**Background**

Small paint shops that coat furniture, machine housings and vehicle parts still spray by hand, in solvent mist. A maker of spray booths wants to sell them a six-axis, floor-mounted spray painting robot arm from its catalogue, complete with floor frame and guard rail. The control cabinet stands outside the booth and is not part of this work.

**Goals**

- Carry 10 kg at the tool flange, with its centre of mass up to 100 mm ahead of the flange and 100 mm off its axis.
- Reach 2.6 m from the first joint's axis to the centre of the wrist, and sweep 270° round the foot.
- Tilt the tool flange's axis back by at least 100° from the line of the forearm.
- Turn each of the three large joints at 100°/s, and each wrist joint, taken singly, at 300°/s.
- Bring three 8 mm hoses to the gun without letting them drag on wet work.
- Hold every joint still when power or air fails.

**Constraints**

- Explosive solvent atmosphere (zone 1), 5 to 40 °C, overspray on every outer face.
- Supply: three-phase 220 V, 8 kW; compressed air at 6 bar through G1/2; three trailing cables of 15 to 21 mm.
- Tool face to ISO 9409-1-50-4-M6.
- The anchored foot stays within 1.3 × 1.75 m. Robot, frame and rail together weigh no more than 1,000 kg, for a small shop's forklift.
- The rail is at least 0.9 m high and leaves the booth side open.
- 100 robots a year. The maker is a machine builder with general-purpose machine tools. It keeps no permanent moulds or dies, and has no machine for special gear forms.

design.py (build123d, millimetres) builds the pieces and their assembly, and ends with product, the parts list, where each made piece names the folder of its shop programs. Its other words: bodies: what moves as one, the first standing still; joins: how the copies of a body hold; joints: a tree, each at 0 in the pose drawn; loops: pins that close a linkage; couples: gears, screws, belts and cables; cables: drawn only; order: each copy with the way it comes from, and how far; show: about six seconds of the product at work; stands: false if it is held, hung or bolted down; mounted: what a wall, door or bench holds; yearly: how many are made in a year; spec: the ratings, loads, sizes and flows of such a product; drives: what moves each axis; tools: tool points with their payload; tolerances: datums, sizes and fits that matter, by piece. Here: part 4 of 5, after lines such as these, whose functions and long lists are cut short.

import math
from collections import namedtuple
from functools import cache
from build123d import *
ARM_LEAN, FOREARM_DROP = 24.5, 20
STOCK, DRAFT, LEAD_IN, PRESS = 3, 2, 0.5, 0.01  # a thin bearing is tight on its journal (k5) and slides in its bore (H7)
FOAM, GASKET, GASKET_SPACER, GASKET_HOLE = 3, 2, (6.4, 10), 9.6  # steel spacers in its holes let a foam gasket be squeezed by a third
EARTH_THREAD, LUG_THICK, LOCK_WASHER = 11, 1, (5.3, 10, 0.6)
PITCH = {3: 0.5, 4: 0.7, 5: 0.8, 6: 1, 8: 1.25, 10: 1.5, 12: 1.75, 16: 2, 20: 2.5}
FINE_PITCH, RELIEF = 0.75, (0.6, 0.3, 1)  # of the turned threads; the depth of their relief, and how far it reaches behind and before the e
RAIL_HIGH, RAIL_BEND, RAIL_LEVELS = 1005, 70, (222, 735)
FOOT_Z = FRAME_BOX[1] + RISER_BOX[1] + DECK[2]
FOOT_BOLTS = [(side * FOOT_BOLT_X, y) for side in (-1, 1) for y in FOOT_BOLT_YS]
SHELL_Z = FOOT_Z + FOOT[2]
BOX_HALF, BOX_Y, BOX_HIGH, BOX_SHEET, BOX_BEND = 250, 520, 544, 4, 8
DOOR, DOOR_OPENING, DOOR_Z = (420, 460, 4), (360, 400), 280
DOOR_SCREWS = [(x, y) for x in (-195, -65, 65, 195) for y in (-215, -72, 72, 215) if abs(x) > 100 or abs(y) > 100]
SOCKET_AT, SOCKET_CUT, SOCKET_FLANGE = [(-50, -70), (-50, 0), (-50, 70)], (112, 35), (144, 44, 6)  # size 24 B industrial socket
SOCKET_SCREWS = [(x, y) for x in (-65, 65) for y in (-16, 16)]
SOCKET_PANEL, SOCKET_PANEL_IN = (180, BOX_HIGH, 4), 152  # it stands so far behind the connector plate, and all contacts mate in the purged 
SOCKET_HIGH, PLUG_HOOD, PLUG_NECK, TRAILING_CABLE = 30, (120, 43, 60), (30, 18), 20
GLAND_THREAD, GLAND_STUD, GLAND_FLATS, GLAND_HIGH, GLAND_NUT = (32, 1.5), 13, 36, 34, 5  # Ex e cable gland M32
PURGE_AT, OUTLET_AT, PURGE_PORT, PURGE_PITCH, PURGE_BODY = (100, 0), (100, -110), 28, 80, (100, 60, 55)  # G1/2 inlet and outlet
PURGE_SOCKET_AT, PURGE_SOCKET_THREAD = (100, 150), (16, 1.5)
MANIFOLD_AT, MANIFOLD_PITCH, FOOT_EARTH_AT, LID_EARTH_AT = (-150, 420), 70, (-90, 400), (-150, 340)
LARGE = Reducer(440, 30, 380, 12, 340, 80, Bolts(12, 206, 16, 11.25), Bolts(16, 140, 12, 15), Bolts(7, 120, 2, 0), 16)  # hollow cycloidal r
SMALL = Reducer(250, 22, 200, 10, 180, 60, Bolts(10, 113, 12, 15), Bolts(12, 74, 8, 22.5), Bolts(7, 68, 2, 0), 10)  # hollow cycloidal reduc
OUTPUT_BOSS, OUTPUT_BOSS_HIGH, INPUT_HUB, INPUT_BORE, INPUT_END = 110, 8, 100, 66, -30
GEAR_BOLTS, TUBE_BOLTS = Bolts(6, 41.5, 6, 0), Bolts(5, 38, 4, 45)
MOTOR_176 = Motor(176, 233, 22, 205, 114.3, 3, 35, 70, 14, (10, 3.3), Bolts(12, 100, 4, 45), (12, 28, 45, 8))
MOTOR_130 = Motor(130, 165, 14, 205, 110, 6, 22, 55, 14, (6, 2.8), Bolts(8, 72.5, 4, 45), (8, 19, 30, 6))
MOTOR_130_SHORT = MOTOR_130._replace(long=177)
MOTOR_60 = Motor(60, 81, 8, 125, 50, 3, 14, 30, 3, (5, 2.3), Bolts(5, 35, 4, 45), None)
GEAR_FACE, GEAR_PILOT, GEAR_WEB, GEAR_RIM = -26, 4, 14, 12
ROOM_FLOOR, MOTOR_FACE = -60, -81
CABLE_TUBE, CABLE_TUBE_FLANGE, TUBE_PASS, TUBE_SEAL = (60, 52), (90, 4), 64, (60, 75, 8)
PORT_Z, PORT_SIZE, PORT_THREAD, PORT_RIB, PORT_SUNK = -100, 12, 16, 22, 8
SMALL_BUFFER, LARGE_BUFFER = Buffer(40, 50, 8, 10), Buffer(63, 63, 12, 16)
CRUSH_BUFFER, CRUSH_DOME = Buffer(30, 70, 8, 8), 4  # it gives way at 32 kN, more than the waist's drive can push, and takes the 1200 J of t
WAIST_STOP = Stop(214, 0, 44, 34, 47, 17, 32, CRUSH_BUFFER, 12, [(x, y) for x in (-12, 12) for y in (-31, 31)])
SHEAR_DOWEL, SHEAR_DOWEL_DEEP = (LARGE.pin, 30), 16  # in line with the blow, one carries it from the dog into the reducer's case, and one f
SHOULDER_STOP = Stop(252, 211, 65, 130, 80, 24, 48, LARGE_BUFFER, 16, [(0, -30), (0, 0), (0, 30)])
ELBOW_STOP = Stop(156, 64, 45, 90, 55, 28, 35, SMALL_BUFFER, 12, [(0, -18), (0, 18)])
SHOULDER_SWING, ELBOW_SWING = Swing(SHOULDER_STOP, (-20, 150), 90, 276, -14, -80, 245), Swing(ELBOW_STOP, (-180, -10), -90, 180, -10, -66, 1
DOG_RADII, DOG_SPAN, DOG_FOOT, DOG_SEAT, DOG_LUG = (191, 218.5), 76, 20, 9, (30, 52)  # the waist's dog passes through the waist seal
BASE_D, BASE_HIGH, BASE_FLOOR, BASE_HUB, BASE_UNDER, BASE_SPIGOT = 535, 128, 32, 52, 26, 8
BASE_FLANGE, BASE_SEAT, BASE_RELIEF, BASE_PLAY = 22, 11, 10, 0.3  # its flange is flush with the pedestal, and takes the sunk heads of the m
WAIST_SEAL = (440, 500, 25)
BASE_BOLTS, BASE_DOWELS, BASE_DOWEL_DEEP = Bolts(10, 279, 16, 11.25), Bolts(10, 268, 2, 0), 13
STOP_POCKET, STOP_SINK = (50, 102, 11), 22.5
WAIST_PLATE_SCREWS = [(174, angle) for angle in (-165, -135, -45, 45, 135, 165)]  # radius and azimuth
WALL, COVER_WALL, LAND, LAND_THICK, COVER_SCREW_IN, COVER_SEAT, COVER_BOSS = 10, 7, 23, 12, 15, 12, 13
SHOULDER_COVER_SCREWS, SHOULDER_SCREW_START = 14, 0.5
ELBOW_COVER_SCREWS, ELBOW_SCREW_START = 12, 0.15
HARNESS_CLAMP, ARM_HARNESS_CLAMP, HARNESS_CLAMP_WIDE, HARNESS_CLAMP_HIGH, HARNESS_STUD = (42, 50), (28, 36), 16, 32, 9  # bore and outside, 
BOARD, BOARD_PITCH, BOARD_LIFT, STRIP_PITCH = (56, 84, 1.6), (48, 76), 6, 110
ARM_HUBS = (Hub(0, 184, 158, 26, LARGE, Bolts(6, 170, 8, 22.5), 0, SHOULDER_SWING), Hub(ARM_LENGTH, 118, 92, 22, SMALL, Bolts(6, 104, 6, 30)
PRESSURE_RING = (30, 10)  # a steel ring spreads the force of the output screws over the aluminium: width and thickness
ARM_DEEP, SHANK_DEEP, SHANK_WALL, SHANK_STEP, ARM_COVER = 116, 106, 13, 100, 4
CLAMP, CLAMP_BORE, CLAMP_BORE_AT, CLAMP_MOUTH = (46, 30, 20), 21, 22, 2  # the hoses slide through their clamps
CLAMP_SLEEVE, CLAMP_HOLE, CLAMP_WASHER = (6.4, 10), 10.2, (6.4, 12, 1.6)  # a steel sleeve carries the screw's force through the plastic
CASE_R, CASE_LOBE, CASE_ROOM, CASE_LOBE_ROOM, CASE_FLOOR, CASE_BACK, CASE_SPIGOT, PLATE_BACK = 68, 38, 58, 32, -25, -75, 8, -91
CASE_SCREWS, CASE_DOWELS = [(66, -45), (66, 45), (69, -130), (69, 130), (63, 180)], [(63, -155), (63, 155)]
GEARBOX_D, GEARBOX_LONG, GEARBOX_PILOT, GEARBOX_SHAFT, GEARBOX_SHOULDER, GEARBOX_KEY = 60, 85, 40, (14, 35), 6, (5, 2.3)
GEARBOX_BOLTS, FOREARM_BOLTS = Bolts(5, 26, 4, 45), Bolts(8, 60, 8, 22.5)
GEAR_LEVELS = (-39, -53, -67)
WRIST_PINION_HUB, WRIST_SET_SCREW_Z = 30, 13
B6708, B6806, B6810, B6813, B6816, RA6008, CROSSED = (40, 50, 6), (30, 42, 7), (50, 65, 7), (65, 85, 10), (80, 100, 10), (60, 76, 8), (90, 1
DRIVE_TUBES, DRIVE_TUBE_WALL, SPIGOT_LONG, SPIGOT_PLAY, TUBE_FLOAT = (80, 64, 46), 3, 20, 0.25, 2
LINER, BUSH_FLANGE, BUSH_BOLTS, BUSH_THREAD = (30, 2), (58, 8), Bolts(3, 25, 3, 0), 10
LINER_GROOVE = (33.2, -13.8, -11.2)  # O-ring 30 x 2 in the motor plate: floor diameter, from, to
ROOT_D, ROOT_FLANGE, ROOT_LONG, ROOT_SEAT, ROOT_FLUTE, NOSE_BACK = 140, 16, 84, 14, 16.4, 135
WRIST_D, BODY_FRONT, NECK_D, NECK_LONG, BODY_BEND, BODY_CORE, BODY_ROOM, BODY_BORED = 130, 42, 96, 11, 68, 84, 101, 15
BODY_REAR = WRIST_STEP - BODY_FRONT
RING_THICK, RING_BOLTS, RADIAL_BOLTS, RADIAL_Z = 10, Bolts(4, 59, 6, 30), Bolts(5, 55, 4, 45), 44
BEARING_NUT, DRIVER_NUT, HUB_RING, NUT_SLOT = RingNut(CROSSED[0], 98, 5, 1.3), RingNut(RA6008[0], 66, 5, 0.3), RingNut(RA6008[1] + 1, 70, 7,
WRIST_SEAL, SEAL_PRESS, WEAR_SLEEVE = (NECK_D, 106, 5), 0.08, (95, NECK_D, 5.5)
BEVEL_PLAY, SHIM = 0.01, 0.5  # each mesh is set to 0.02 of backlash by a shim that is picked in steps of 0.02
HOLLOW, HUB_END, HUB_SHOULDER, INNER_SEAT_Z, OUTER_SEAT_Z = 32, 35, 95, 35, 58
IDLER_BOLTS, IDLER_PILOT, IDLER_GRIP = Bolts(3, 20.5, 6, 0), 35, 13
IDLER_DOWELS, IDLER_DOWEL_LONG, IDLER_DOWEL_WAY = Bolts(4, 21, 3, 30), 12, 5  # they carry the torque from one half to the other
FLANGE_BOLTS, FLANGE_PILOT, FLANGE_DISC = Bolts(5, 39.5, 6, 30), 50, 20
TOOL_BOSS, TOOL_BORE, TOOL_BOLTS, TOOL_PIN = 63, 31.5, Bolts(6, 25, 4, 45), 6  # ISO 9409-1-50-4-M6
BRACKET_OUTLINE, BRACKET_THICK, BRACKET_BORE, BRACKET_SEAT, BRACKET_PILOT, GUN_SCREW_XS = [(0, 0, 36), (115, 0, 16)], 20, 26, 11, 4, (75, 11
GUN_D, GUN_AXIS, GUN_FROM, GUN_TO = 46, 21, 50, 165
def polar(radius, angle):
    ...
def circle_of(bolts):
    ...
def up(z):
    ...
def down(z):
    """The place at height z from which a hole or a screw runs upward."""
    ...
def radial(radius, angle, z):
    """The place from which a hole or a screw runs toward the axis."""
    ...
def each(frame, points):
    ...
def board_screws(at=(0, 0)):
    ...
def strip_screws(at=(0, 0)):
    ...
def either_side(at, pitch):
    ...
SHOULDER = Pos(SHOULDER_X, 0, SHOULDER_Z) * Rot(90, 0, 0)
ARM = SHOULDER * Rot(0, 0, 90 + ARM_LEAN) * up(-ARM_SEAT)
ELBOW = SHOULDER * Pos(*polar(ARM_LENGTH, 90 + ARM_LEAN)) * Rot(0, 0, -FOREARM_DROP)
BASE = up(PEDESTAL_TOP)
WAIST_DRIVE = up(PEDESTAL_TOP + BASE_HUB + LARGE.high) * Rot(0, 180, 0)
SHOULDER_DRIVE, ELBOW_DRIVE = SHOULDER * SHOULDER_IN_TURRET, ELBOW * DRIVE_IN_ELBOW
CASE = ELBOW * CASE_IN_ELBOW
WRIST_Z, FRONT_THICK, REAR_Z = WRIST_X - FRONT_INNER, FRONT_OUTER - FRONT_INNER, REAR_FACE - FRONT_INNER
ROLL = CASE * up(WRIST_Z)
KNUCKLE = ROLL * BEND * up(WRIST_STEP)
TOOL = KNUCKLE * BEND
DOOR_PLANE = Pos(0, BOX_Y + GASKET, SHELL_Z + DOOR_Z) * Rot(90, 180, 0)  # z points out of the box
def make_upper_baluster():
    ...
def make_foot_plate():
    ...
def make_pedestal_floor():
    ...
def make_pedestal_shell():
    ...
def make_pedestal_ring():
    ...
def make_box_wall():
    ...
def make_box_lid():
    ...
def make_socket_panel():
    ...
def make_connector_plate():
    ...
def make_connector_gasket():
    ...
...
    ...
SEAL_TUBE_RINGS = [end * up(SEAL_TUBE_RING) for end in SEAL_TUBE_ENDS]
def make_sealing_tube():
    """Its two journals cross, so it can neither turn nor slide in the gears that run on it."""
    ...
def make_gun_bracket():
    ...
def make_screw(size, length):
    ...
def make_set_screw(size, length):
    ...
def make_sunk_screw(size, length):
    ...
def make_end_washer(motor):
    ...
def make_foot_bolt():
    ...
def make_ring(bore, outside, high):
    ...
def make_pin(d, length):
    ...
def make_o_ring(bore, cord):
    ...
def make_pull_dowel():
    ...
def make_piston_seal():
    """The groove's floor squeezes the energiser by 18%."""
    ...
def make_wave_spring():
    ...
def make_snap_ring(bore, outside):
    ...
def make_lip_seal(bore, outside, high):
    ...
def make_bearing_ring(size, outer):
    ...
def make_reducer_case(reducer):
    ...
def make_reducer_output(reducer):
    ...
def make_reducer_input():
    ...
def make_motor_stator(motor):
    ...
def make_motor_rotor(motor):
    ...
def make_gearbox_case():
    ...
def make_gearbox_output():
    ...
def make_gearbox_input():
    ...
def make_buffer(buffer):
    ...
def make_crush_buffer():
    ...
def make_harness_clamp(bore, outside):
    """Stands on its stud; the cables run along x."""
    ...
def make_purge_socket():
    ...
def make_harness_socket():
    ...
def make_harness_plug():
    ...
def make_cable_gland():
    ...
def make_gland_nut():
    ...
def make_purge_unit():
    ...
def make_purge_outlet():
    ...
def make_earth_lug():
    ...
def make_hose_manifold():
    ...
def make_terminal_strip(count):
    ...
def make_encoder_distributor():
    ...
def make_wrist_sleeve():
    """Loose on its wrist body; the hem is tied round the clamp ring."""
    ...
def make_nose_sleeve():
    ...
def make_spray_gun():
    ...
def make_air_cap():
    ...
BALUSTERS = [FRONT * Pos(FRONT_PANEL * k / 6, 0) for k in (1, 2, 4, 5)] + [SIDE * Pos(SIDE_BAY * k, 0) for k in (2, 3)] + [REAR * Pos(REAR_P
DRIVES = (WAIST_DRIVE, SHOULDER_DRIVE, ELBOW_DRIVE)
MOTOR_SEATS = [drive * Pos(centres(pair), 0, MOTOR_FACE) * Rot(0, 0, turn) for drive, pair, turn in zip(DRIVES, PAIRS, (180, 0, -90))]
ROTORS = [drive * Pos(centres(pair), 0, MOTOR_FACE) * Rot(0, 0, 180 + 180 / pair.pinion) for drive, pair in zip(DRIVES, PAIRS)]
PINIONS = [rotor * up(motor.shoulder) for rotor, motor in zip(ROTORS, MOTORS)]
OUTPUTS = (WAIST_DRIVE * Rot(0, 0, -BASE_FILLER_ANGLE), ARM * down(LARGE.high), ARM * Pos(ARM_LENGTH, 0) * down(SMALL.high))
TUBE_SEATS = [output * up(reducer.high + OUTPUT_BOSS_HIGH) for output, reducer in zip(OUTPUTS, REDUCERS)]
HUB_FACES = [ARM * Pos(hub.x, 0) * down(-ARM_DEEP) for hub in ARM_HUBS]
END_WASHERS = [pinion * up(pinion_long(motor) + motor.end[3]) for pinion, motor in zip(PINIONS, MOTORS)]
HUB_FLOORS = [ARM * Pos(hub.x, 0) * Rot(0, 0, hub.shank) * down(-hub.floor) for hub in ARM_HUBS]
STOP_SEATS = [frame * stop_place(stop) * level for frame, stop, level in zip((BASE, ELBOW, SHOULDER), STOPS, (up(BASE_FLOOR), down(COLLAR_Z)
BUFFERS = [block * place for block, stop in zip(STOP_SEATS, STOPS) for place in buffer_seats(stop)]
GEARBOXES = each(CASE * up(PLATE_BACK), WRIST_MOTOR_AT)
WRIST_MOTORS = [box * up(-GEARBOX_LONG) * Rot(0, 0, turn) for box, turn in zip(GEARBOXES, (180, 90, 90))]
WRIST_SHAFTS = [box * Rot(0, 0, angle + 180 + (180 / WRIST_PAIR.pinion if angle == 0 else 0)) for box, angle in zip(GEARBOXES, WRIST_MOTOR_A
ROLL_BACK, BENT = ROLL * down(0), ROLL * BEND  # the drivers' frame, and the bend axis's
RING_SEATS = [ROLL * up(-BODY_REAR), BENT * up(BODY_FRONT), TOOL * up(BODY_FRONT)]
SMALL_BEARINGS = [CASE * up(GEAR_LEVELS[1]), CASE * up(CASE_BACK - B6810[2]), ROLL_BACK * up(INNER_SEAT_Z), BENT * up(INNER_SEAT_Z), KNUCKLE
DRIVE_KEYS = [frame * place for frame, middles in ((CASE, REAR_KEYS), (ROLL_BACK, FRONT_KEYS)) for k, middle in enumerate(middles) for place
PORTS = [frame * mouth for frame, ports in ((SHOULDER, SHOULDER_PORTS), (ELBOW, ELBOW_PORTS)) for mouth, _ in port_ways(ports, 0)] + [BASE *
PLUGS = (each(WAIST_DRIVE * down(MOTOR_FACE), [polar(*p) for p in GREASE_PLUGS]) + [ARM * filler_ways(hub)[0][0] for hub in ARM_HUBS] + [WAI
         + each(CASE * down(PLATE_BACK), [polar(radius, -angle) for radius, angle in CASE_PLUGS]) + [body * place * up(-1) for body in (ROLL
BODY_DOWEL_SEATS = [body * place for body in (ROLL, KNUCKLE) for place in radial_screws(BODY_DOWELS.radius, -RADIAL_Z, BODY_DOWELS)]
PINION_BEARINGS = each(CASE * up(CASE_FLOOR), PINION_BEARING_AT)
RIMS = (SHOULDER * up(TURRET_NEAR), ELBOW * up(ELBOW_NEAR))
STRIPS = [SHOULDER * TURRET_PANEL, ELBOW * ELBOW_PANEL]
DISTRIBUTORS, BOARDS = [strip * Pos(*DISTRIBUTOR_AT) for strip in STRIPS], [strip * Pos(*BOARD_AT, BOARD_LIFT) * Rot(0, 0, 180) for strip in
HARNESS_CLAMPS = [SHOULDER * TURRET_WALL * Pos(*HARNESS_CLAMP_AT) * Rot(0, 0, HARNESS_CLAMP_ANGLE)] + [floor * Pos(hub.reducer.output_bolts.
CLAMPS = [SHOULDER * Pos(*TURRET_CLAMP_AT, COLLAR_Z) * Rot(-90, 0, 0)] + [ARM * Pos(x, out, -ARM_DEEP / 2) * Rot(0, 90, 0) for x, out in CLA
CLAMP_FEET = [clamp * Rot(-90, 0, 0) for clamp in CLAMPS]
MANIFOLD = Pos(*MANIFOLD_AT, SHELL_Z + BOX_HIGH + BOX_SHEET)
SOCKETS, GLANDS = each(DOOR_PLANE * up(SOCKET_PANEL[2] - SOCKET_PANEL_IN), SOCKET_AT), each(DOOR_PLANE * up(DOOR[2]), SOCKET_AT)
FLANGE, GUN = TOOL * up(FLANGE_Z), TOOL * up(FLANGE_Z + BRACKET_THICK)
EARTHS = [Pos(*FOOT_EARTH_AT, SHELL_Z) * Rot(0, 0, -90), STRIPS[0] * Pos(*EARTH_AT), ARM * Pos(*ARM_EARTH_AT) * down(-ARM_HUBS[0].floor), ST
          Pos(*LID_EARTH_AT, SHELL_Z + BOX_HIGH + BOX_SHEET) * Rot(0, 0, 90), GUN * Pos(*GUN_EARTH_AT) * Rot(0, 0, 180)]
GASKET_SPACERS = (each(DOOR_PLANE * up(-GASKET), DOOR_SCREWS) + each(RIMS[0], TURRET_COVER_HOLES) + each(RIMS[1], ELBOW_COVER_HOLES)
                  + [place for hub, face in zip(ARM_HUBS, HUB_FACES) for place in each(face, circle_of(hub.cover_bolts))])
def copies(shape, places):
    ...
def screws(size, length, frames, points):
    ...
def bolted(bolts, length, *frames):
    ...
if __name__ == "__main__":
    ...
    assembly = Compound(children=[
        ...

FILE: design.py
        *copies(make_upper_baluster(), [place * up(RAIL_LEVELS[1]) for place in BALUSTERS]),  # Upper baluster
        up(FOOT_Z) * make_foot_plate(),  # Foot plate-1
        *copies(make_ring(21, 37, 3), each(up(SHELL_Z), FOOT_BOLTS)),  # Foot washer
        *copies(make_foot_bolt(), each(up(SHELL_Z + 3), FOOT_BOLTS)),  # Foot bolt
        up(SHELL_Z) * make_pedestal_floor(),  # Pedestal floor-1
        up(SHELL_Z) * make_pedestal_shell(),  # Pedestal shell-1
        BASE * make_pedestal_ring(),  # Pedestal ring-1
        up(SHELL_Z) * make_box_wall(),  # Box wall-1
        up(SHELL_Z + BOX_HIGH) * make_box_lid(),  # Box lid-1
        DOOR_PLANE * up(-SOCKET_PANEL_IN) * make_socket_panel(),  # Socket panel-1
        DOOR_PLANE * up(-GASKET) * make_connector_gasket(),  # Connector gasket-1
        DOOR_PLANE * make_connector_plate(),  # Connector plate-1
        *screws(4, 10, [DOOR_PLANE * up(DOOR[2])], DOOR_SCREWS),  # Door screw
        *copies(make_ring(*GASKET_SPACER, GASKET), GASKET_SPACERS),  # Gasket spacer
        *copies(make_earth_lug(), EARTHS),  # Earth lug
        *copies(make_ring(*LOCK_WASHER), [lug * up(LUG_THICK) for lug in EARTHS]),  # Earth washer
        *screws(5, 10, [lug * up(LUG_THICK + LOCK_WASHER[2]) for lug in EARTHS], [(0, 0)]),  # Earth screw
        SOCKETS[0] * make_harness_socket(),  # Main power socket-1
        SOCKETS[1] * make_harness_socket(),  # Harness socket-1
        SOCKETS[2] * make_harness_socket(),  # Signal socket-1
        SOCKETS[0] * up(SOCKET_HIGH) * make_harness_plug(),  # Main power plug-1
        SOCKETS[1] * up(SOCKET_HIGH) * make_harness_plug(),  # Harness plug-1
        SOCKETS[2] * up(SOCKET_HIGH) * make_harness_plug(),  # Signal plug-1
        *copies(make_cable_gland(), GLANDS),  # Cable gland
        *copies(make_gland_nut(), [gland * down(-DOOR[2]) for gland in GLANDS]),  # Gland nut
        DOOR_PLANE * Pos(*PURGE_SOCKET_AT, DOOR[2]) * make_purge_socket(),  # Purge socket-1
        *screws(4, 10, [socket * up(SOCKET_FLANGE[2]) for socket in SOCKETS], SOCKET_SCREWS),  # Socket screw
        DOOR_PLANE * Pos(*PURGE_AT) * make_purge_unit(),  # Purge unit-1
        DOOR_PLANE * Pos(*OUTLET_AT) * make_purge_outlet(),  # Purge outlet-1
        *screws(5, 12, [DOOR_PLANE * up(DOOR[2])], either_side(PURGE_AT, PURGE_PITCH) + either_side(OUTLET_AT, PURGE_PITCH)),  # Purge screw
        MANIFOLD * make_hose_manifold(),  # Hose manifold-1
        *screws(4, 10, [MANIFOLD * up(6)], either_side((0, 0), MANIFOLD_PITCH)),  # Manifold screw
        BASE * make_base(),  # Base-1
        *bolted(BASE_BOLTS, 30, BASE * up(BASE_SEAT)),  # Base screw
        *copies(make_pin(BASE_DOWELS.size, 24), each(BASE * up(-12), circle_of(BASE_DOWELS))),  # Base dowel
        BASE * down(BASE_HIGH) * make_lip_seal(*WAIST_SEAL),  # Waist seal-1
        STOP_SEATS[0] * make_waist_stop(),  # Waist stop-1
        STOP_SEATS[1] * make_elbow_stop(),  # Elbow stop-1
        STOP_SEATS[2] * make_shoulder_stop(),  # Shoulder stop-1
        *copies(make_crush_buffer(), BUFFERS[:2]),  # Crush buffer
        *copies(make_buffer(SMALL_BUFFER), BUFFERS[2:4]),  # Buffer
        *copies(make_buffer(LARGE_BUFFER), BUFFERS[4:]),  # Shoulder buffer
        *screws(WAIST_STOP.screw, 25, [STOP_SEATS[0] * down(STOP_SINK - BASE_FLOOR)], WAIST_STOP.holes),  # Waist stop screw
        *screws(ELBOW_STOP.screw, 80, [STOP_SEATS[1] * up(ELBOW_STOP.high)], ELBOW_STOP.holes),  # Elbow stop screw
        *screws(SHOULDER_STOP.screw, 110, [STOP_SEATS[2] * up(SHOULDER_STOP.high)], SHOULDER_STOP.holes),  # Shoulder stop screw
        *copies(make_reducer_case(LARGE), DRIVES[:2]),  # Large reducer case
        *copies(make_reducer_output(LARGE), OUTPUTS[:2]),  # Large reducer output
        *copies(make_reducer_input(), DRIVES[:2]),  # Large reducer input
        ELBOW_DRIVE * make_reducer_case(SMALL),  # Small reducer case-1
        OUTPUTS[2] * make_reducer_output(SMALL),  # Small reducer output-1
        ELBOW_DRIVE * make_reducer_input(),  # Small reducer input-1
        *screws(12, 50, [WAIST_DRIVE * up(LARGE.thick)], circle_of(LARGE.case_bolts)[2:-2]),  # Waist case screw
        *bolted(LARGE.case_bolts, 50, SHOULDER_DRIVE * up(LARGE.thick)),  # Shoulder case screw
        *bolted(SMALL.case_bolts, 40, ELBOW_DRIVE * up(SMALL.thick)),  # Elbow case screw
        *bolted(LARGE.output_bolts, 50, BASE * down(BASE_UNDER)),  # Waist output screw
        HUB_FLOORS[0] * make_large_pressure_ring(),  # Large pressure ring-1
        HUB_FLOORS[1] * make_small_pressure_ring(),  # Small pressure ring-1
        *bolted(LARGE.output_bolts, 60, HUB_FLOORS[0] * up(PRESSURE_RING[1])),  # Shoulder output screw
        *bolted(SMALL.output_bolts, 50, HUB_FLOORS[1] * up(PRESSURE_RING[1])),  # Elbow output screw
        HARNESS_CLAMPS[0] * make_harness_clamp(*HARNESS_CLAMP),  # Harness clamp-1
        *copies(make_harness_clamp(*ARM_HARNESS_CLAMP), HARNESS_CLAMPS[1:]),  # Arm harness clamp
        WAIST_DRIVE * up(LARGE.thick) * make_stop_dog(),  # Stop dog-1
        *screws(12, 60, [WAIST_DRIVE * up(LARGE.thick + DOG_SEAT)], DOG_HOLES),  # Dog screw
        *copies(make_pin(SHEAR_DOWEL[0] + PRESS, SHEAR_DOWEL[1]), [place * up(-SHEAR_DOWEL[1] / 2) for place in (STOP_SEATS[0], WAIST_DRIVE * up(LARGE.thick) * DOG_DOWEL)]),  # Shear dowel
        *copies(make_centre_gear(), [WAIST_DRIVE * down(GEAR_FACE), ELBOW_DRIVE * down(GEAR_FACE)]),  # Centre gear
        SHOULDER_DRIVE * down(GEAR_FACE) * make_shoulder_gear(),  # Shoulder gear-1
        *bolted(GEAR_BOLTS, 20, *[drive * down(GEAR_FACE - GEAR_WEB) for drive in DRIVES]),  # Gear screw
        *copies(make_cable_tube(), TUBE_SEATS[:2]),  # Cable tube
        TUBE_SEATS[2] * make_elbow_cable_tube(),  # Elbow cable tube-1
        *bolted(TUBE_BOLTS, 12, *[place * up(CABLE_TUBE_FLANGE[1]) for place in TUBE_SEATS]),  # Tube screw
        *copies(make_lip_seal(*TUBE_SEAL), [drive * up(MOTOR_FACE) for drive in DRIVES]),  # Tube seal
        *copies(make_set_screw(8, 10), PLUGS),  # Grease plug
        *copies(make_set_screw(PORT_SIZE, 12), PORTS),  # Port plug
        WAIST_DRIVE * down(MOTOR_FACE) * make_waist_motor_plate(),  # Waist motor plate-1
        *screws(8, 35, [WAIST_DRIVE * up(ROOM_FLOOR)], [polar(*p) for p in WAIST_PLATE_SCREWS]),  # Waist plate screw
        MOTOR_SEATS[0] * make_motor_stator(MOTOR_130),  # Waist motor stator-1
        ROTORS[0] * make_motor_rotor(MOTOR_130),  # Waist motor rotor-1
        MOTOR_SEATS[1] * make_motor_stator(MOTOR_176),  # Shoulder motor stator-1
        ROTORS[1] * make_motor_rotor(MOTOR_176),  # Shoulder motor rotor-1
        MOTOR_SEATS[2] * make_motor_stator(MOTOR_130_SHORT),  # Elbow motor stator-1
        ROTORS[2] * make_motor_rotor(MOTOR_130_SHORT),  # Elbow motor rotor-1
        *bolted(MOTOR_130.bolts, 30, *[place * down(-MOTOR_130.flange) for place in MOTOR_SEATS[::2]]),  # Motor screw
        *bolted(MOTOR_176.bolts, 40, MOTOR_SEATS[1] * down(-MOTOR_176.flange)),  # Shoulder motor screw
        *copies(make_motor_pinion(), PINIONS[::2]),  # Motor pinion
        PINIONS[1] * make_shoulder_pinion(),  # Shoulder pinion-1
        *copies(make_end_washer(MOTOR_130), END_WASHERS[::2]),  # Pinion washer
        *copies(make_sunk_screw(8, 20), END_WASHERS[::2]),  # Pinion screw
        END_WASHERS[1] * make_end_washer(MOTOR_176),  # Shoulder pinion washer-1
        END_WASHERS[1] * make_sunk_screw(12, 30),  # Shoulder pinion screw-1
        SHOULDER * make_turret(),  # Turret-1
        RIMS[0] * make_shoulder_gasket(),  # Shoulder gasket-1
        SHOULDER * make_shoulder_cover(),  # Shoulder cover-1
        *screws(6, 25, [RIMS[0] * up(GASKET + COVER_SEAT)], TURRET_COVER_HOLES),  # Shoulder cover screw
        STRIPS[0] * make_terminal_strip(8),  # Terminal strip-1
        STRIPS[1] * make_terminal_strip(16),  # Elbow terminal strip-1
        *copies(make_encoder_distributor(), DISTRIBUTORS),  # Encoder distributor
        *screws(5, 12, [foot * up(4) for pair in zip(STRIPS, DISTRIBUTORS) for foot in pair], strip_screws()),  # Strip screw
        *copies(make_junction_board(), BOARDS),  # Junction board
        *copies(make_ring(3.2, 6, BOARD_LIFT), [place for board in BOARDS for place in each(board * up(-BOARD_LIFT), board_screws())]),  # Board spacer
        *screws(3, 16, [board * up(BOARD[2]) for board in BOARDS], board_screws()),  # Board screw
        ARM * make_lower_arm(),  # Lower arm-1
        HUB_FACES[0] * make_large_arm_gasket(),  # Large arm gasket-1
        HUB_FACES[1] * make_small_arm_gasket(),  # Small arm gasket-1
        HUB_FACES[0] * up(GASKET) * make_large_arm_cover(),  # Large arm cover-1
        HUB_FACES[1] * up(GASKET) * make_small_arm_cover(),  # Small arm cover-1
        *[screw for hub, face in zip(ARM_HUBS, HUB_FACES) for screw in bolted(hub.cover_bolts, 20, face * up(GASKET + ARM_COVER))],  # Arm cover screw
        *copies(make_hose_clamp(), CLAMPS),  # Hose clamp
        *copies(make_ring(*CLAMP_SLEEVE, CLAMP[1]), CLAMP_FEET),  # Clamp sleeve
        *copies(make_ring(*CLAMP_WASHER), [foot * up(CLAMP[1]) for foot in CLAMP_FEET]),  # Clamp washer
        *screws(6, 40, [foot * up(CLAMP[1] + CLAMP_WASHER[2]) for foot in CLAMP_FEET], [(0, 0)]),  # Clamp screw
        ELBOW * make_elbow_housing(),  # Elbow housing-1
        RIMS[1] * make_elbow_gasket(),  # Elbow gasket-1
        ELBOW * make_elbow_cover(),  # Elbow cover-1
        *screws(6, 25, [RIMS[1] * up(GASKET + COVER_SEAT)], ELBOW_COVER_HOLES),  # Elbow cover screw
        CASE * make_gear_case(),  # Gear case-1
        CASE * up(CASE_BACK) * make_wrist_motor_plate(),  # Wrist motor plate-1
        *screws(5, 30, [CASE * down(PLATE_BACK)], [polar(*p) for p in CASE_SCREWS]),  # Case screw
        *copies(make_pin(DOWEL, 16), each(CASE * up(CASE_BACK - 8), [polar(*p) for p in CASE_DOWELS])),  # Case dowel
        *copies(make_gearbox_case(), GEARBOXES),  # Gearbox case
        *copies(make_gearbox_output(), WRIST_SHAFTS),  # Gearbox output
        *copies(make_gearbox_input(), [motor * up(GEARBOX_LONG) for motor in WRIST_MOTORS]),  # Gearbox input
        *bolted(GEARBOX_BOLTS, 16, *[box * up(CASE_BACK - PLATE_BACK - PLATE_SINK) for box in GEARBOXES]),  # Gearbox screw
        *copies(make_motor_stator(MOTOR_60), WRIST_MOTORS),  # Wrist motor stator
        *copies(make_motor_rotor(MOTOR_60), WRIST_MOTORS),  # Wrist motor rotor
        *bolted(MOTOR_60.bolts, 16, *[motor * down(-MOTOR_60.flange) for motor in WRIST_MOTORS]),  # Wrist motor screw
        WRIST_SHAFTS[0] * up(GEARBOX_SHOULDER) * make_roll_pinion(),  # Roll pinion-1
        WRIST_SHAFTS[1] * up(GEARBOX_SHOULDER) * make_bend_pinion(),  # Bend pinion-1
        WRIST_SHAFTS[2] * up(GEARBOX_SHOULDER) * make_tool_pinion(),  # Tool pinion-1
        *copies(make_set_screw(4, 8), [shaft * radial(WRIST_PINION_HUB / 2, 90, GEARBOX_SHOULDER + WRIST_SET_SCREW_Z) for shaft in WRIST_SHAFTS]),  # Wrist set screw
        *copies(make_bearing_ring(B6806, True), PINION_BEARINGS),  # Pinion bearing outer
        *copies(make_bearing_ring(B6806, False), PINION_BEARINGS),  # Pinion bearing inner
        CASE * make_roll_gear(),  # Roll gear-1
        CASE * make_bend_gear(),  # Bend gear-1
        CASE * make_tool_gear(),  # Tool gear-1
        CASE * up(CASE_FLOOR) * make_bearing_ring(B6816, True),  # Roll gear bearing outer-1
        CASE * up(CASE_FLOOR) * make_bearing_ring(B6816, False),  # Roll gear bearing inner-1
        CASE * up(GEAR_LEVELS[0]) * make_bearing_ring(B6813, True),  # Bend gear bearing outer-1
        CASE * up(GEAR_LEVELS[0]) * make_bearing_ring(B6813, False),  # Bend gear bearing inner-1
        *copies(make_bearing_ring(B6810, True), SMALL_BEARINGS),  # Tool bearing outer
        *copies(make_bearing_ring(B6810, False), SMALL_BEARINGS),  # Tool bearing inner
        SMALL_BEARINGS[1] * down(0) * make_wave_spring(),  # Wave spring-1
        CASE * up(TUBE_FLOAT) * make_roll_tube(),  # Roll tube-1
        CASE * up(TUBE_FLOAT) * make_bend_tube(),  # Bend tube-1
        CASE * up(TUBE_FLOAT) * make_tool_tube(),  # Tool tube-1
        *copies(make_drive_key(), DRIVE_KEYS),  # Drive key
        CASE * up(REAR_Z) * make_hose_liner(),  # Hose liner-1
        CASE * up(CASE_BACK + sum(LINER_GROOVE[1:]) / 2) * make_o_ring(LINER[0] - 0.4, 2),  # Liner O-ring-1
        ROLL_BACK * up(LINER_SEAL_GROOVE[1] + 0.1) * make_ring(*GLIDE_RING),  # Liner seal-1
        ROLL_BACK * up(sum(LINER_SEAL_GROOVE[1:]) / 2) * make_o_ring(GLIDE_RING[1] - 0.4, 2.62),  # Liner seal O-ring-1
        CASE * down(REAR_Z) * make_hose_bush(),  # Hose bush-1
        *bolted(BUSH_BOLTS, 16, CASE * down(REAR_Z - BUSH_FLANGE[1])),  # Bush screw
        CASE * up(FRONT_THICK) * make_forearm_root(),  # Forearm root-1
        CASE * up(FRONT_THICK + ROOT_LONG) * make_forearm_tube(),  # Forearm tube-1
        RING_SEATS[0] * make_forearm_nose(),  # Forearm nose-1
        *bolted(FOREARM_BOLTS, 65, CASE * up(FRONT_THICK + ROOT_SEAT)),  # Forearm screw
        *copies(make_bearing_ring(CROSSED, True), [place * up(-CROSSED[2]) for place in RING_SEATS]),  # Wrist bearing outer
        *copies(make_bearing_ring(CROSSED, False), [place * up(-CROSSED[2]) for place in RING_SEATS]),  # Wrist bearing inner
        *copies(make_bearing_nut(), RING_SEATS[:2]),  # Bearing nut
        *copies(make_clamp_ring(), RING_SEATS),  # Clamp ring
        *copies(make_lip_seal(WRIST_SEAL[0], WRIST_SEAL[1] + SEAL_PRESS, WRIST_SEAL[2]), [place * down(RING_THICK) for place in RING_SEATS]),  # Wrist seal
        *copies(make_ring(*WEAR_SLEEVE), [body * down(NECK_LONG - BODY_REAR) for body in (ROLL, KNUCKLE)]),  # Wear sleeve
        *copies(make_ring(BODY_ROOM, CROSSED[1] - 0.2, SHIM), [place * down(-CROSSED[2]) for place in RING_SEATS[1:]]),  # Wrist shim
        *bolted(RING_BOLTS, 12, *[place * up(RING_SEAT) for place in RING_SEATS]),  # Ring screw
        ROLL_BACK * make_roll_hub(),  # Roll hub-1
        ROLL_BACK * up(OUTER_SEAT_Z) * make_bearing_ring(RA6008, True),  # Bend driver bearing outer-1
        ROLL_BACK * up(OUTER_SEAT_Z) * make_bearing_ring(RA6008, False),  # Bend driver bearing inner-1
        ROLL_BACK * down(OUTER_SEAT_Z) * make_hub_ring(),  # Hub ring-1
        ROLL_BACK * down(OUTER_SEAT_Z) * make_ring(RA6008[0] + 0.2, BEND_COLLAR, SHIM),  # Bend shim-1
        ROLL_BACK * up(OUTER_FLOOR) * make_driver_nut(),  # Driver nut-1
        ROLL_BACK * down(INNER_SEAT_Z) * make_ring(B6810[0] + 0.2, B6810[0] + 5, SHIM),  # Driver shim-1
        ROLL_BACK * up(TAIL_FLOOR) * make_bearing_ring(B6708, True),  # Tail bearing outer-1
        ROLL_BACK * up(TAIL_FLOOR) * make_bearing_ring(B6708, False),  # Tail bearing inner-1
        ROLL_BACK * up(TAIL_END) * make_ring(B6708[0] + 0.2, B6708[0] + 4, SHIM),  # Tail shim-1
        ROLL_BACK * up(TAIL_END + SHIM) * make_snap_ring(2 * TAIL_GROOVE[0], B6708[0] + 3),  # Driver snap ring-1
        ROLL_BACK * make_bend_driver(),  # Bend driver-1
        ROLL_BACK * make_tool_driver(),  # Tool driver-1
        BENT * Rot(0, 0, HALF_OUTER) * make_bend_bevel(),  # Bend bevel-1
        BENT * Rot(0, 0, HALF_INNER) * make_rear_idler(),  # Rear idler-1
        KNUCKLE * down(0) * make_front_idler(),  # Front idler-1
        *bolted(IDLER_BOLTS, 20, BENT * up(MIDDLE + IDLER_GRIP)),  # Idler screw
        *copies(make_pin(IDLER_DOWELS.size, IDLER_DOWEL_LONG), each(BENT * up(MIDDLE - IDLER_DOWEL_LONG / 2), circle_of(IDLER_DOWELS))),  # Idler dowel
        TOOL * Rot(0, 0, HALF_INNER) * make_flange_bevel(),  # Flange bevel-1
        *copies(make_wrist_body(), [ROLL, KNUCKLE]),  # Wrist body
        *copies(make_screw(5, 16), [body * place for body in (ROLL, KNUCKLE) for place in radial_screws(RADIAL_BOLTS.radius, -RADIAL_Z)]),  # Body screw
        *copies(make_pull_dowel(), BODY_DOWEL_SEATS),  # Body dowel
        *copies(make_sealing_tube(), [ROLL, KNUCKLE]),  # Sealing tube

        *copies(make_piston_seal(), [body * place for body in (ROLL, KNUCKLE) for place in SEAL_TUBE_RINGS]),  # Rotary seal
        *copies(make_wrist_sleeve(), [ROLL, KNUCKLE]),  # Wrist sleeve
        RING_SEATS[0] * make_nose_sleeve(),  # Nose sleeve-1
        RING_SEATS[2] * make_tool_flange(),  # Tool flange-1
        *bolted(FLANGE_BOLTS, 20, RING_SEATS[2] * up(FLANGE_SEAT)),  # Flange screw
        FLANGE * Pos(TOOL_BOLTS.radius, 0, -8) * make_pin(TOOL_PIN, 16),  # Tool dowel-1
        FLANGE * make_gun_bracket(),  # Gun bracket-1
        *bolted(TOOL_BOLTS, 20, FLANGE * up(BRACKET_SEAT)),  # Bracket screw
        GUN * make_spray_gun(),  # Spray gun-1
        GUN * Pos(GUN_TO, 0, GUN_AXIS) * Rot(0, 90, 0) * make_air_cap(),  # Air cap-1
        *screws(6, 20, [GUN * down(-BRACKET_SEAT)], [(x, 0) for x in GUN_SCREW_XS]),  # Gun screw
    ])


# ================================================================ the product
def named(piece, *numbers):
    return [f"{piece}-{n}" for n in numbers or (1,)]


def run(piece, count, first=1):
    return named(piece, *range(first, first + count))


def one(*pieces):
    return [f"{piece}-1" for piece in pieces]


def rings(bearing, n=1):
    return [f"{bearing} outer-{n}", f"{bearing} inner-{n}"]


def keys(spigot):
    return run("Drive key", 2, 2 * spigot + 1)


def earth(n):
    return [f"Earth {piece}-{n}" for piece in ("lug", "washer", "screw")]


def electrics(n):
    return named("Encoder distributor", n) + named("Junction board", n) + [copy for piece in ("Strip screw", "Board spacer", "Board screw") for copy in run(piece, 4, 4 * n - 3)]


def hose_clamp(n):
    return [f"{piece}-{n}" for piece in ("Hose clamp", "Clamp sleeve", "Clamp washer", "Clamp screw")]


def wrist_fittings(n):
    """What a wrist body carries: its own pieces, and the fixed side of the next joint."""
    own, next_joint = ("Bearing nut", "Sealing tube", "Wrist sleeve", "Wear sleeve", "Wrist shim"), ("Wrist bearing outer", "Clamp ring", "Wrist seal")
    return ([f"{piece}-{n}" for piece in own] + [f"{piece}-{n + 1}" for piece in next_joint]
            + run("Body screw", 4, 4 * n - 3) + run("Body dowel", 3, 3 * n - 2) + run("Rotary seal", 2, 2 * n - 1) + run("Ring screw", 6, 6 * n + 1) + run("Grease plug", 2, 2 * n + 6))


def spot(frame, x=0, y=0, z=0):
    return [round(v, 3) for v in (frame * Pos(x, y, z)).position]


def heading(frame, x=0, y=0, z=1):
    return [round(v, 6) for v in ((frame * Pos(x, y, z)).position - frame.position).normalized()]


ORANGE, YELLOW, BLACK, GREY = "#e8980f paint", "#e6cb1e paint", "black paint", "#c3ccd0 plastic"
S235, CAST_ALUMINIUM, ALUMINIUM, GEAR_STEEL = "mild steel S235", "aluminium A356", "aluminium 6061-T6", "case-hardening steel 16MnCr5"
MADE = [
    (S235, BLACK, "Frame side, Frame end, Frame spine, Riser end, Riser side, Bearer, Anchor tab"),
    (S235, "#b9bcbc paint", "Deck"),
    (S235, YELLOW, "Front hoop, Side hoop, Rear hoop, Rail post, Short bar, Middle bar, Long bar, Lower baluster, Upper baluster"),
    (S235, ORANGE, "Foot plate, Pedestal floor, Pedestal shell, Pedestal ring, Box wall, Box lid, Socket panel, Connector plate"),
    ("ductile iron", ORANGE, "Base"),
    (CAST_ALUMINIUM, ORANGE, "Turret, Shoulder cover, Lower arm, Elbow housing, Elbow cover"),  # the foundry heat treats turret, lower arm and elbow housing to T6
    (CAST_ALUMINIUM, "#c3ccd0 paint", "Wrist body"),
    ("aluminium 5052-H32", ORANGE, "Large arm cover, Small arm cover"),
    (ALUMINIUM, "#eab45a paint", "Forearm root, Forearm tube, Forearm nose"),
    (ALUMINIUM, "aluminium", "Waist motor plate, Gear case, Wrist motor plate, Clamp ring, Gun bracket, Hose bush, Hose liner"),
    (GEAR_STEEL, "steel", "Centre gear, Shoulder gear, Motor pinion, Shoulder pinion, Roll pinion, Bend pinion, Tool pinion, Roll gear, Bend gear, Tool gear"),
    (GEAR_STEEL, "steel", "Bend driver, Bend bevel, Tool driver, Rear idler, Front idler, Flange bevel"),
    ("steel C45", "blackened steel", "Cable tube, Elbow cable tube, Stop dog, Waist stop, Shoulder stop, Elbow stop, Roll hub, Bearing nut, Driver nut, Hub ring"),
    ("structural steel S355", "blackened steel", "Large pressure ring, Small pressure ring"),
    ("structural steel S355", "steel", "Roll tube, Bend tube, Tool tube"),
    ("stainless steel 303", "stainless steel", "Tool flange"),
    ("foam", "black rubber", "Connector gasket, Shoulder gasket, Elbow gasket, Large arm gasket, Small arm gasket"),  # closed-cell EPDM
    ("acetal (POM)", "black plastic", "Hose clamp"),
    ("phosphor bronze", "bronze", "Sealing tube"),
    ("FR4", "green plastic", "Junction board"),
]
STANDARD = {  # cap screws are of class 12.9; all screws and ring nuts are set with medium thread lock, which also seals the threads that run through a wall
    "ISO4762 M3x16": "Board screw, Bush screw", "ISO4762 M3x20": "Idler screw", "ISO4762 M4x12": "Ring screw",
    "ISO4762 M4x10": "Door screw, Socket screw, Manifold screw", "ISO4762 M5x10": "Earth screw", "ISO4762 M5x12": "Purge screw, Tube screw, Strip screw",
    "ISO4762 M5x16": "Gearbox screw, Wrist motor screw, Body screw", "ISO4762 M5x20": "Flange screw", "ISO4762 M5x30": "Case screw",
    "ISO4762 M6x20": "Gear screw, Arm cover screw, Bracket screw, Gun screw", "ISO4762 M6x25": "Shoulder cover screw, Elbow cover screw", "ISO4762 M6x40": "Clamp screw",
    "ISO4762 M8x30": "Motor screw", "ISO4762 M8x35": "Waist plate screw", "ISO4762 M8x65": "Forearm screw", "ISO4762 M10x30": "Base screw", "ISO4762 M10x40": "Elbow case screw",
    "ISO4762 M12x25": "Waist stop screw", "ISO4762 M12x40": "Shoulder motor screw", "ISO4762 M12x50": "Waist case screw, Shoulder case screw, Elbow output screw",
    "ISO4762 M12x60": "Dog screw", "ISO4762 M12x80": "Elbow stop screw", "ISO4762 M16x50": "Waist output screw", "ISO4762 M16x60": "Shoulder output screw", "ISO4762 M16x110": "Shoulder stop screw",
    "ISO10642 M8x20": "Pinion screw", "ISO10642 M12x30": "Shoulder pinion screw", "ISO4017 M20x60": "Foot bolt", "ISO7089 M20": "Foot washer", "ISO7089 M6": "Clamp washer",
    "ISO2338 10x24": "Base dowel", "ISO4026 M4x8": "Wrist set screw", "ISO2338 5x16": "Case dowel", "ISO4026 M8x10": "Grease plug", "ISO2338 6x16": "Tool dowel",
    "ISO2338 4x12": "Idler dowel", "ISO4026 M12x12": "Port plug",
}


def threads(size, points, mouth, floor):
    return [{"male": False, "d": size, "pitch": PITCH[size], "from": [x, y, mouth], "to": [x, y, floor]} for x, y in points]


def stud(size, length, pitch=None):
    return [{"male": True, "d": size, "pitch": pitch or PITCH[size], "from": [0, 0, 0], "to": [0, 0, -length]}]


TURNED_THREADS = {"Roll hub": [HUB_THREAD, HUB_RING_THREAD], "Bend bevel": [BEVEL_THREAD], "Bend driver": [DRIVER_THREAD],
                  "Bearing nut": [nut_thread(BEARING_NUT)], "Driver nut": [nut_thread(DRIVER_NUT)], "Hub ring": [nut_thread(HUB_RING)]}


def made(piece, material, finish):
    cut = [{"male": thread.male, "d": thread.d, "pitch": FINE_PITCH, "from": [0, 0, thread.mouth], "to": [0, 0, thread.end]} for thread in TURNED_THREADS.get(piece, ())]
    return {"folder": piece.lower().replace(" ", "_"), "material": material, "finish": finish, **({"threads": cut} if cut else {})}


def unit(name, material, finish, grams, **more):
    return {"bought": name, "material": material, "finish": finish, "grams": grams, **more}


def reducer_pieces(size, reducer, name, grams):
    top = reducer.high + OUTPUT_BOSS_HIGH
    held = threads(reducer.output_bolts.size, circle_of(reducer.output_bolts), reducer.high, reducer.high - 28) + threads(TUBE_BOLTS.size, circle_of(TUBE_BOLTS), top, top - 12)
    return {f"{size} reducer case": unit(name, "steel", "blackened steel", grams[0]),
            f"{size} reducer output": unit(name, "steel", "steel", grams[1], threads=held),
            f"{size} reducer input": unit(name, "steel", "steel", grams[2], threads=threads(GEAR_BOLTS.size, circle_of(GEAR_BOLTS), INPUT_END, INPUT_END + 14))}


def motor_pieces(joint, motor, rating, brake, grams):
    name = f"AC servo motor 220 V {rating}, with 24 V brake {brake} N m and absolute encoder"
    end = {"threads": threads(motor.end[0], [(0, 0)], motor.reach, motor.reach - motor.end[1])} if motor.end else {}
    return {f"{joint} motor stator": unit(name, "steel", "black paint", grams[0]), f"{joint} motor rotor": unit(name, "steel", "steel", grams[1], **end)}


def bearing_pieces(piece, name, size, grams):
    return {f"{piece} {ring}": unit(f"{name} {size[0]} x {size[1]} x {size[2]}", "bearing steel 100Cr6", "steel", grams / 2) for ring in ("outer", "inner")}


PLANETARY = "planetary gearbox size 60, 25:1, 40 N m, backlash 3 arcmin"
PURGE_THREADS = threads(5, either_side((0, 0), PURGE_PITCH), 0, -12)
CONNECTORS = (("Main power", "690 V, 6 x 100 A + 6 x 16 A + earth", 560), ("Harness", "500 V, 12 x 40 A + 8 x 16 A + earth", 480), ("Signal", "screened, 250 V, 64 x 10 A", 420))
GUN_NAME = "automatic air spray gun, 1.3 mm nozzle"
PIECES = {
    **{piece: made(piece, material, finish) for material, finish, pieces in MADE for piece in pieces.split(", ")},
    **{piece: {"bought": standard} for standard, pieces in STANDARD.items() for piece in pieces.split(", ")},
    **reducer_pieces("Large", LARGE, "hollow cycloidal reducer size 320, 35.61:1, 3136 N m, with main bearings", (42000, 35000, 1500)),
    **reducer_pieces("Small", SMALL, "hollow cycloidal reducer size 120, 36.75:1, 1176 N m, with main bearings", (7500, 9000, 1500)),
    **motor_pieces("Waist", MOTOR_130, "3 kW 15 N m, 3000 rpm at most", 22, (10000, 3500)),
    **motor_pieces("Shoulder", MOTOR_176, "4.4 kW 28 N m, 3000 rpm at most", 44, (16000, 7000)),
    **motor_pieces("Elbow", MOTOR_130_SHORT, "2 kW 9.55 N m, 3000 rpm at most", 14, (7000, 2500)),
    **motor_pieces("Wrist", MOTOR_60, "400 W 1.27 N m, 5000 rpm at most", 1.3, (1300, 400)),
    "Gearbox case": unit(PLANETARY, "steel", "steel", 750, threads=threads(5, circle_of(GEARBOX_BOLTS), 0, -11) + threads(5, circle_of(MOTOR_60.bolts), -GEARBOX_LONG, 11 - GEARBOX_LONG)),
    "Gearbox output": unit(PLANETARY, "steel", "steel", 350),
    "Gearbox input": unit(PLANETARY, "steel", "steel", 100),
    **bearing_pieces("Roll gear bearing", "sealed ball bearing 6816-2RS", B6816, 150),
    **bearing_pieces("Bend gear bearing", "sealed ball bearing 6813-2RS", B6813, 128),
    **bearing_pieces("Bend driver bearing", "crossed roller bearing RA6008", RA6008, 90),
    **bearing_pieces("Pinion bearing", "sealed ball bearing 6806-2RS", B6806, 26),
    **bearing_pieces("Tool bearing", "sealed ball bearing 6810-2RS", B6810, 52),
    **bearing_pieces("Tail bearing", "sealed ball bearing 6708-2RS", B6708, 23),
    **bearing_pieces("Wrist bearing", "crossed roller bearing RA9008", CROSSED, 120),
    "Wave spring": unit("wave spring washer 58 x 64.5 x 0.65 for bearing preload, 3.5 high when free, 140 N at 2", "spring steel", "steel", 3.2, flexible=True),
    "Body dowel": unit("hardened pull dowel ISO 8735 8 m6 x 24", "steel", "steel", 8),
    "Bend shim": unit("shim ring 60 x 64, 0.4 to 0.6 thick", "spring steel", "steel", 1.5),
    "Driver snap ring": unit("snap ring SW 40", "spring steel", "blackened steel", 3, flexible=True),
    "Wrist shim": unit("shim ring 101 x 106, 0.4 to 0.6 thick", "spring steel", "steel", 3),
    "Driver shim": unit("shim ring 50 x 55, 0.4 to 0.6 thick", "spring steel", "steel", 1.6),
    "Tail shim": unit("shim ring 40 x 44, 0.4 to 0.6 thick", "spring steel", "steel", 1),
    "Pinion washer": unit("countersunk shaft end washer 30 x 6 for M8", "steel C45", "blackened steel", 26),
    "Shoulder pinion washer": unit("countersunk shaft end washer 45 x 8 for M12", "steel C45", "blackened steel", 81),
    "Drive key": unit("parallel key DIN 6885 A 5 x 5 x 16", "steel C45", "steel", 3),
    "Gasket spacer": unit("spacer ring 6.4 x 10 x 2", "stainless steel 304", "stainless steel", 0.7),
    "Clamp sleeve": unit("spacer sleeve 6.4 x 10 x 30", "stainless steel 304", "stainless steel", 11),
    "Earth lug": unit("ring terminal M5, 4 mm2, tinned", "copper", "tin", 2),
    "Earth washer": unit("serrated lock washer DIN 6798 A 5.3", "spring steel", "zinc", 0.2),
    "Waist seal": unit("radial shaft seal 440 x 500 x 25", "rubber FKM", "black rubber", 1400),
    "Tube seal": unit("radial shaft seal 60 x 75 x 8", "rubber FKM", "black rubber", 22),
    "Wrist seal": unit("radial shaft seal 96 x 106 x 5, with a lip of conductive carbon-filled PTFE", "PTFE", "black plastic", 12),
    "Wear sleeve": unit("hardened shaft wear sleeve 95 x 96 x 5.5", "stainless steel 420", "stainless steel", 6.4),
    "Liner seal": unit("glide ring 30 x 33 x 3 of a rotary rod seal", "PTFE", "black plastic", 1, flexible=True),
    "Liner seal O-ring": unit("O-ring 33 x 2.62", "rubber FKM", "black rubber", 1.1),
    "Liner O-ring": unit("O-ring 30 x 2, FEP-jacketed", "rubber FKM", "black rubber", 0.6),
    "Rotary seal": unit("rotary piston seal for bore 32, a PTFE glide ring on an FKM energiser", "rubber FKM", "black rubber", 0.8),
    **{piece: unit(f"polyurethane stop buffer {buffer.d} x {buffer.long} on a steel plate with M{buffer.stud} stud", "TPU", "black rubber", grams, threads=stud(buffer.stud, buffer.reach))
       for piece, buffer, grams in (("Buffer", SMALL_BUFFER, 100), ("Shoulder buffer", LARGE_BUFFER, 320))},
    "Crush buffer": unit("single-use crush buffer 30 x 70, 32 kN over 45 mm, 1440 J, with domed cap and M8 stud", "steel", "zinc", 150, threads=stud(CRUSH_BUFFER.stud, CRUSH_BUFFER.reach)),
    "Shear dowel": unit("hardened dowel ISO 8734 16 m6 x 30", "steel", "steel", 46),
    "Harness clamp": unit("hinged cable clamp 42 with rubber lining and M6 stud", "steel", "zinc", 60, threads=stud(6, HARNESS_STUD)),
    "Arm harness clamp": unit("hinged cable clamp 28 with rubber lining and M6 stud", "steel", "zinc", 45, threads=stud(6, HARNESS_STUD)),
    **{f"{line} {half}": unit(f"keyed industrial connector size 24 B, socket and plug with locking levers and strain relief, {rating}", "aluminium", "grey paint", grams)
       for line, rating, grams in CONNECTORS for half in ("socket", "plug")},
    "Cable gland": unit("cable gland M32 x 1.5 for cable 15 to 21, Ex eb IIC Gb, IP68, with sealing ring", "brass", "nickel", 110, threads=stud(GLAND_THREAD[0], GLAND_STUD, GLAND_THREAD[1])),
    "Gland nut": unit("lock nut M32 x 1.5 for a cable gland", "brass", "nickel", 14, threads=[{"male": False, "d": GLAND_THREAD[0], "pitch": GLAND_THREAD[1], "from": [0, 0, 0], "to": [0, 0, GLAND_NUT]}]),
    "Purge socket": unit("keyed M12 panel socket, 8 poles, blue, for intrinsically safe circuits, IP67", "brass", "blue plastic", 25, threads=stud(PURGE_SOCKET_THREAD[0], 10, PURGE_SOCKET_THREAD[1])),
    "Purge unit": unit("purge unit G1/2, 8 bar, with regulator, and pilot valve 0.5 W and pressure switch to Ex ia", "aluminium", "aluminium", 1300, threads=PURGE_THREADS),
    "Purge outlet": unit("purge outlet valve, opens at 5 mbar, with spark arrester, and flow switch to Ex ia", "aluminium", "aluminium", 700, threads=PURGE_THREADS),
    "Hose manifold": unit("hose manifold with three 8 mm push-in fittings", "stainless steel 316", "stainless steel", 350),
    "Terminal strip": unit("terminal strip, 8 two-tier terminals for keyed plugs and an earth rail, 500 V 76 A, with strain relief", "PA6", "grey plastic", 330),
    "Elbow terminal strip": unit("terminal strip, 16 two-tier terminals for keyed plugs and an earth rail, 500 V 32 A, with strain relief", "PA6", "grey plastic", 260),
    "Encoder distributor": unit("screened encoder distributor, with keyed sockets for a trunk, four encoders and their backup cell", "zinc", "nickel", 180),
    "Board spacer": unit("nylon spacer 3.2 x 6 x 6", "PA6", "white plastic", 0.2),
    "Wrist sleeve": unit("antistatic cloth wrist sleeve with ties", "fabric", GREY, 15),
    "Nose sleeve": unit("antistatic cloth cuff with ties", "fabric", GREY, 10),
    "Spray gun": unit(GUN_NAME, "aluminium", ORANGE, 560, threads=threads(6, [(x, 0) for x in GUN_SCREW_XS], 0, 12)),
    "Air cap": unit(GUN_NAME, "stainless steel 316", "stainless steel", 120),
}

AXES = ("roll", "bend", "tool")
SPACER_COUNTS = (len(DOOR_SCREWS), SHOULDER_COVER_SCREWS, ELBOW_COVER_SCREWS, sum(hub.cover_bolts.count for hub in ARM_HUBS))
SPACERS = [run("Gasket spacer", count, 1 + sum(SPACER_COUNTS[:k])) for k, count in enumerate(SPACER_COUNTS)]
BODIES = {
    "base": one("Base", "Large reducer output", "Cable tube") + named("Port plug", 5),
    "turret": one("Turret", "Waist motor plate", "Stop dog", "Waist motor stator", "Shoulder motor stator", "Shoulder gasket", "Shoulder cover", "Shoulder stop", "Terminal strip", "Harness clamp") + hose_clamp(1)
    + run("Large reducer case", 2) + run("Waist case screw", 12) + run("Dog screw", 4) + named("Shear dowel", 2) + run("Shoulder case screw", 16) + run("Waist plate screw", 6) + run("Tube seal", 2) + run("Motor screw", 4)
    + run("Shoulder motor screw", 4) + run("Shoulder cover screw", SHOULDER_COVER_SCREWS) + electrics(1) + run("Shoulder buffer", 2) + run("Shoulder stop screw", 3)
    + named("Grease plug", 1, 2, 5) + run("Port plug", 2) + earth(2) + SPACERS[1],
    "waist input": one("Large reducer input", "Centre gear") + run("Gear screw", 6),
    "waist rotor": one("Waist motor rotor", "Motor pinion", "Pinion washer", "Pinion screw"),
    "shoulder input": named("Large reducer input", 2) + one("Shoulder gear") + run("Gear screw", 6, 7),
    "shoulder rotor": one("Shoulder motor rotor", "Shoulder pinion", "Shoulder pinion washer", "Shoulder pinion screw"),
    "lower arm": one("Lower arm", "Small reducer output", "Elbow cable tube", "Large arm gasket", "Small arm gasket", "Large arm cover", "Small arm cover") + named("Large reducer output", 2) + named("Cable tube", 2)
    + run("Tube screw", 8, 5) + run("Shoulder output screw", 12) + run("Elbow output screw", 8) + run("Arm cover screw", 14) + hose_clamp(2) + hose_clamp(3) + earth(3) + SPACERS[3]
    + one("Large pressure ring", "Small pressure ring") + run("Arm harness clamp", 2) + run("Grease plug", 2, 3),
    "forearm": one("Elbow housing", "Small reducer case", "Elbow motor stator", "Elbow gasket", "Elbow cover", "Gear case", "Wrist motor plate", "Hose liner", "Hose bush", "Forearm root", "Forearm tube", "Forearm nose", "Nose sleeve",
                   "Roll gear bearing outer", "Wrist bearing outer", "Clamp ring", "Wrist seal", "Liner O-ring", "Wave spring")
    + run("Elbow case screw", 12) + named("Tube seal", 3) + run("Motor screw", 4, 5) + run("Elbow cover screw", ELBOW_COVER_SCREWS) + one("Elbow terminal strip", "Elbow stop") + electrics(2)
    + run("Buffer", 2) + run("Elbow stop screw", 2) + run("Case screw", 5) + run("Case dowel", 2) + run("Gearbox case", 3) + run("Gearbox screw", 12)
    + run("Wrist motor stator", 3) + run("Wrist motor screw", 12) + named("Tool bearing outer", 2) + run("Forearm screw", 8) + run("Ring screw", 6)
    + run("Pinion bearing outer", 2) + run("Bush screw", 3) + run("Grease plug", 2, 6) + run("Port plug", 2, 3) + earth(4) + SPACERS[2],
    "elbow input": one("Small reducer input") + named("Centre gear", 2) + run("Gear screw", 6, 13),
    "elbow rotor": one("Elbow motor rotor") + named("Motor pinion", 2) + named("Pinion washer", 2) + named("Pinion screw", 2),
    "first wrist body": one("Wrist body", "Roll hub", "Roll tube", "Roll gear", "Roll gear bearing inner", "Bend gear bearing outer", "Bend driver bearing outer", "Hub ring", "Wrist bearing inner")
    + keys(0) + keys(3) + wrist_fittings(1),
    "bend gear": one("Bend gear", "Bend gear bearing inner", "Tool bearing outer") + keys(1),
    "bend shaft": one("Bend driver", "Bend tube", "Bend driver bearing inner", "Bend shim", "Driver nut", "Tail bearing outer") + keys(4) + named("Tool bearing outer", 3),
    "tool gear": one("Tool gear") + keys(2) + run("Tool bearing inner", 2),
    "tool shaft": one("Tool driver", "Tool tube", "Driver shim", "Tail bearing inner", "Tail shim", "Driver snap ring", "Liner seal", "Liner seal O-ring") + keys(5) + named("Tool bearing inner", 3),
    "second wrist body": named("Wrist body", 2) + one("Bend bevel") + named("Wrist bearing inner", 2) + run("Tool bearing outer", 2, 4) + wrist_fittings(2),
    "idler": one("Rear idler", "Front idler") + run("Idler screw", 6) + run("Idler dowel", 3) + run("Tool bearing inner", 2, 4),
    "flange": one("Tool flange", "Flange bevel", "Tool dowel", "Gun bracket", "Spray gun", "Air cap") + named("Wrist bearing inner", 3) + run("Flange screw", 6) + run("Bracket screw", 4) + run("Gun screw", 2) + earth(6),
    **{f"{axis} pinion": one(f"{axis.title()} pinion") + named("Gearbox output", k + 1) + named("Wrist set screw", k + 1) + run("Pinion bearing inner", 2)[k:k + 1] for k, axis in enumerate(AXES)},
    **{f"{axis} rotor": named("Wrist motor rotor", k + 1) + named("Gearbox input", k + 1) for k, axis in enumerate(AXES)},
}


def joined(kind, piece, others):
    return [[piece, other, kind] for other in others]


RAIL_BAYS = [("Middle bar", 1)] * 2 + [("Middle bar", 3)] * 2 + [("Long bar", 1)] * 2 + [("Middle bar", 5)]
RAIL_HOOPS = ["Front hoop-1"] * 4 + ["Side hoop-1"] * 2 + ["Rear hoop-1"]
JOINS = [
    # MAG fillet welds
    *(join for side in run("Frame side", 2) + one("Frame spine") for join in joined("weld", side, run("Frame end", 2))),
    *(join for end in run("Riser end", 2) for join in joined("weld", end, run("Frame side", 2) + run("Bearer", 2) + one("Riser side", "Deck"))),
    ["Bearer-1", "Frame side-1", "weld"], ["Bearer-2", "Frame spine-1", "weld"], ["Riser side-1", "Frame side-2", "weld"], ["Riser side-1", "Deck-1", "weld"],
    *([tab, member, "weld"] for tab, member in zip(run("Anchor tab", 6), named("Frame end", 1, 1, 2, 2) + run("Frame side", 2))),
    *joined("weld", "Front hoop-1", one("Rail post") + run("Middle bar", 4)), *joined("weld", "Rail post-1", run("Middle bar", 4)), *joined("weld", "Rear hoop-1", run("Middle bar", 2, 5)),
    *joined("weld", "Side hoop-1", named("Rail post", 2) + run("Short bar", 2) + run("Long bar", 2)), *joined("weld", "Rail post-2", run("Short bar", 2) + run("Long bar", 2)),
    *(join for k, (bar, n) in enumerate(RAIL_BAYS) for join in joined("weld", f"Lower baluster-{k + 1}", run(bar, 2, n)) + joined("weld", f"Upper baluster-{k + 1}", [f"{bar}-{n + 1}", RAIL_HOOPS[k]])),
    *joined("weld", "Pedestal shell-1", one("Foot plate", "Pedestal ring", "Box wall")), *joined("weld", "Foot plate-1", one("Pedestal floor", "Box wall", "Socket panel")),
    *joined("weld", "Box lid-1", one("Box wall", "Pedestal ring", "Socket panel")),
    # TIG butt welds, right through into the spigots, and dressed flush; both ends are then faced and bored in one clamping
    *joined("weld", "Forearm tube-1", one("Forearm root", "Forearm nose")),
    ["Waist seal-1", "Base-1", "press"], ["Tube seal-1", "Waist motor plate-1", "press"], ["Tube seal-2", "Turret-1", "press"], ["Tube seal-3", "Elbow housing-1", "press"],
    *([ring, seal, "press"] for ring, seal in zip(run("Clamp ring", 3), run("Wrist seal", 3))), *([body, ring, "press"] for body, ring in zip(run("Wrist body", 2), run("Wear sleeve", 2))),
    # bonded with retaining compound
    ["Hose bush-1", "Hose liner-1", "glue"], ["Roll tube-1", "Roll hub-1", "glue"], ["Bend tube-1", "Bend driver-1", "glue"], ["Tool tube-1", "Tool driver-1", "glue"],
    *joined("glue", "Gear case-1", run("Pinion bearing outer", 2)),
    # the holes of these dowels are reamed through both pieces on a bench, and the two stay a pair; a shouldered drift sets the dowels, in retaining compound
    *(join for k, hub in enumerate(one("Roll hub", "Bend bevel")) for piece in (f"Wrist body-{k + 1}", hub) for join in joined("press", piece, run("Body dowel", 3, 3 * k + 1))),
    *(join for half in one("Rear idler", "Front idler") for join in joined("press", half, run("Idler dowel", 3))),
    # other dowels, keys and bearings
    ["Waist stop-1", "Shear dowel-1", "press"], ["Stop dog-1", "Shear dowel-2", "press"],
    *joined("press", "Pedestal ring-1", run("Base dowel", 2)), *joined("press", "Gear case-1", run("Case dowel", 2)), ["Tool dowel-1", "Tool flange-1", "press"],
    *(join for k, hub in enumerate(one("Roll gear", "Bend gear", "Tool gear", "Roll hub", "Bend driver", "Tool driver")) for join in joined("press", hub, keys(k))),
    ["Roll gear-1", "Roll gear bearing inner-1", "press"], ["Bend gear-1", "Bend gear bearing inner-1", "press"], *joined("press", "Tool gear-1", run("Tool bearing inner", 2)),
    *([gear, ring, "press"] for gear, ring in zip(one("Tool driver", "Rear idler", "Front idler"), run("Tool bearing inner", 3, 3))),
    *([hub, ring, "press"] for hub, ring in zip(one("Roll hub", "Bend bevel", "Flange bevel"), run("Wrist bearing inner", 3))),
    ["Driver snap ring-1", "Tool driver-1", "snap"],
    *([cloth, ring, "tie"] for cloth, ring in zip(run("Wrist sleeve", 2), run("Clamp ring", 2, 2))), ["Nose sleeve-1", "Forearm nose-1", "tie"],
]


def hinge(name, on, moves, frame, sense=1, **more):
    return {"name": name, "type": "hinge", "on": on, "moves": moves, "at": spot(frame), "axis": heading(frame, z=sense), **more}


MAIN_AXES = (("waist", "base", "turret", -1), ("shoulder", "turret", "lower arm", 1), ("elbow", "lower arm", "forearm", 1))
MAIN_RANGES = ([-150, 150], [90 + ARM_LEAN - end for end in SHOULDER_SWING.ends[::-1]], [end + 90 - ARM_LEAN - FOREARM_DROP for end in ELBOW_SWING.ends])
CARRIERS, WRIST_LINKS = ("turret", "turret", "forearm"), ("forearm", "first wrist body", "second wrist body", "flange")
SIX = [axis[0] for axis in MAIN_AXES] + list(AXES)
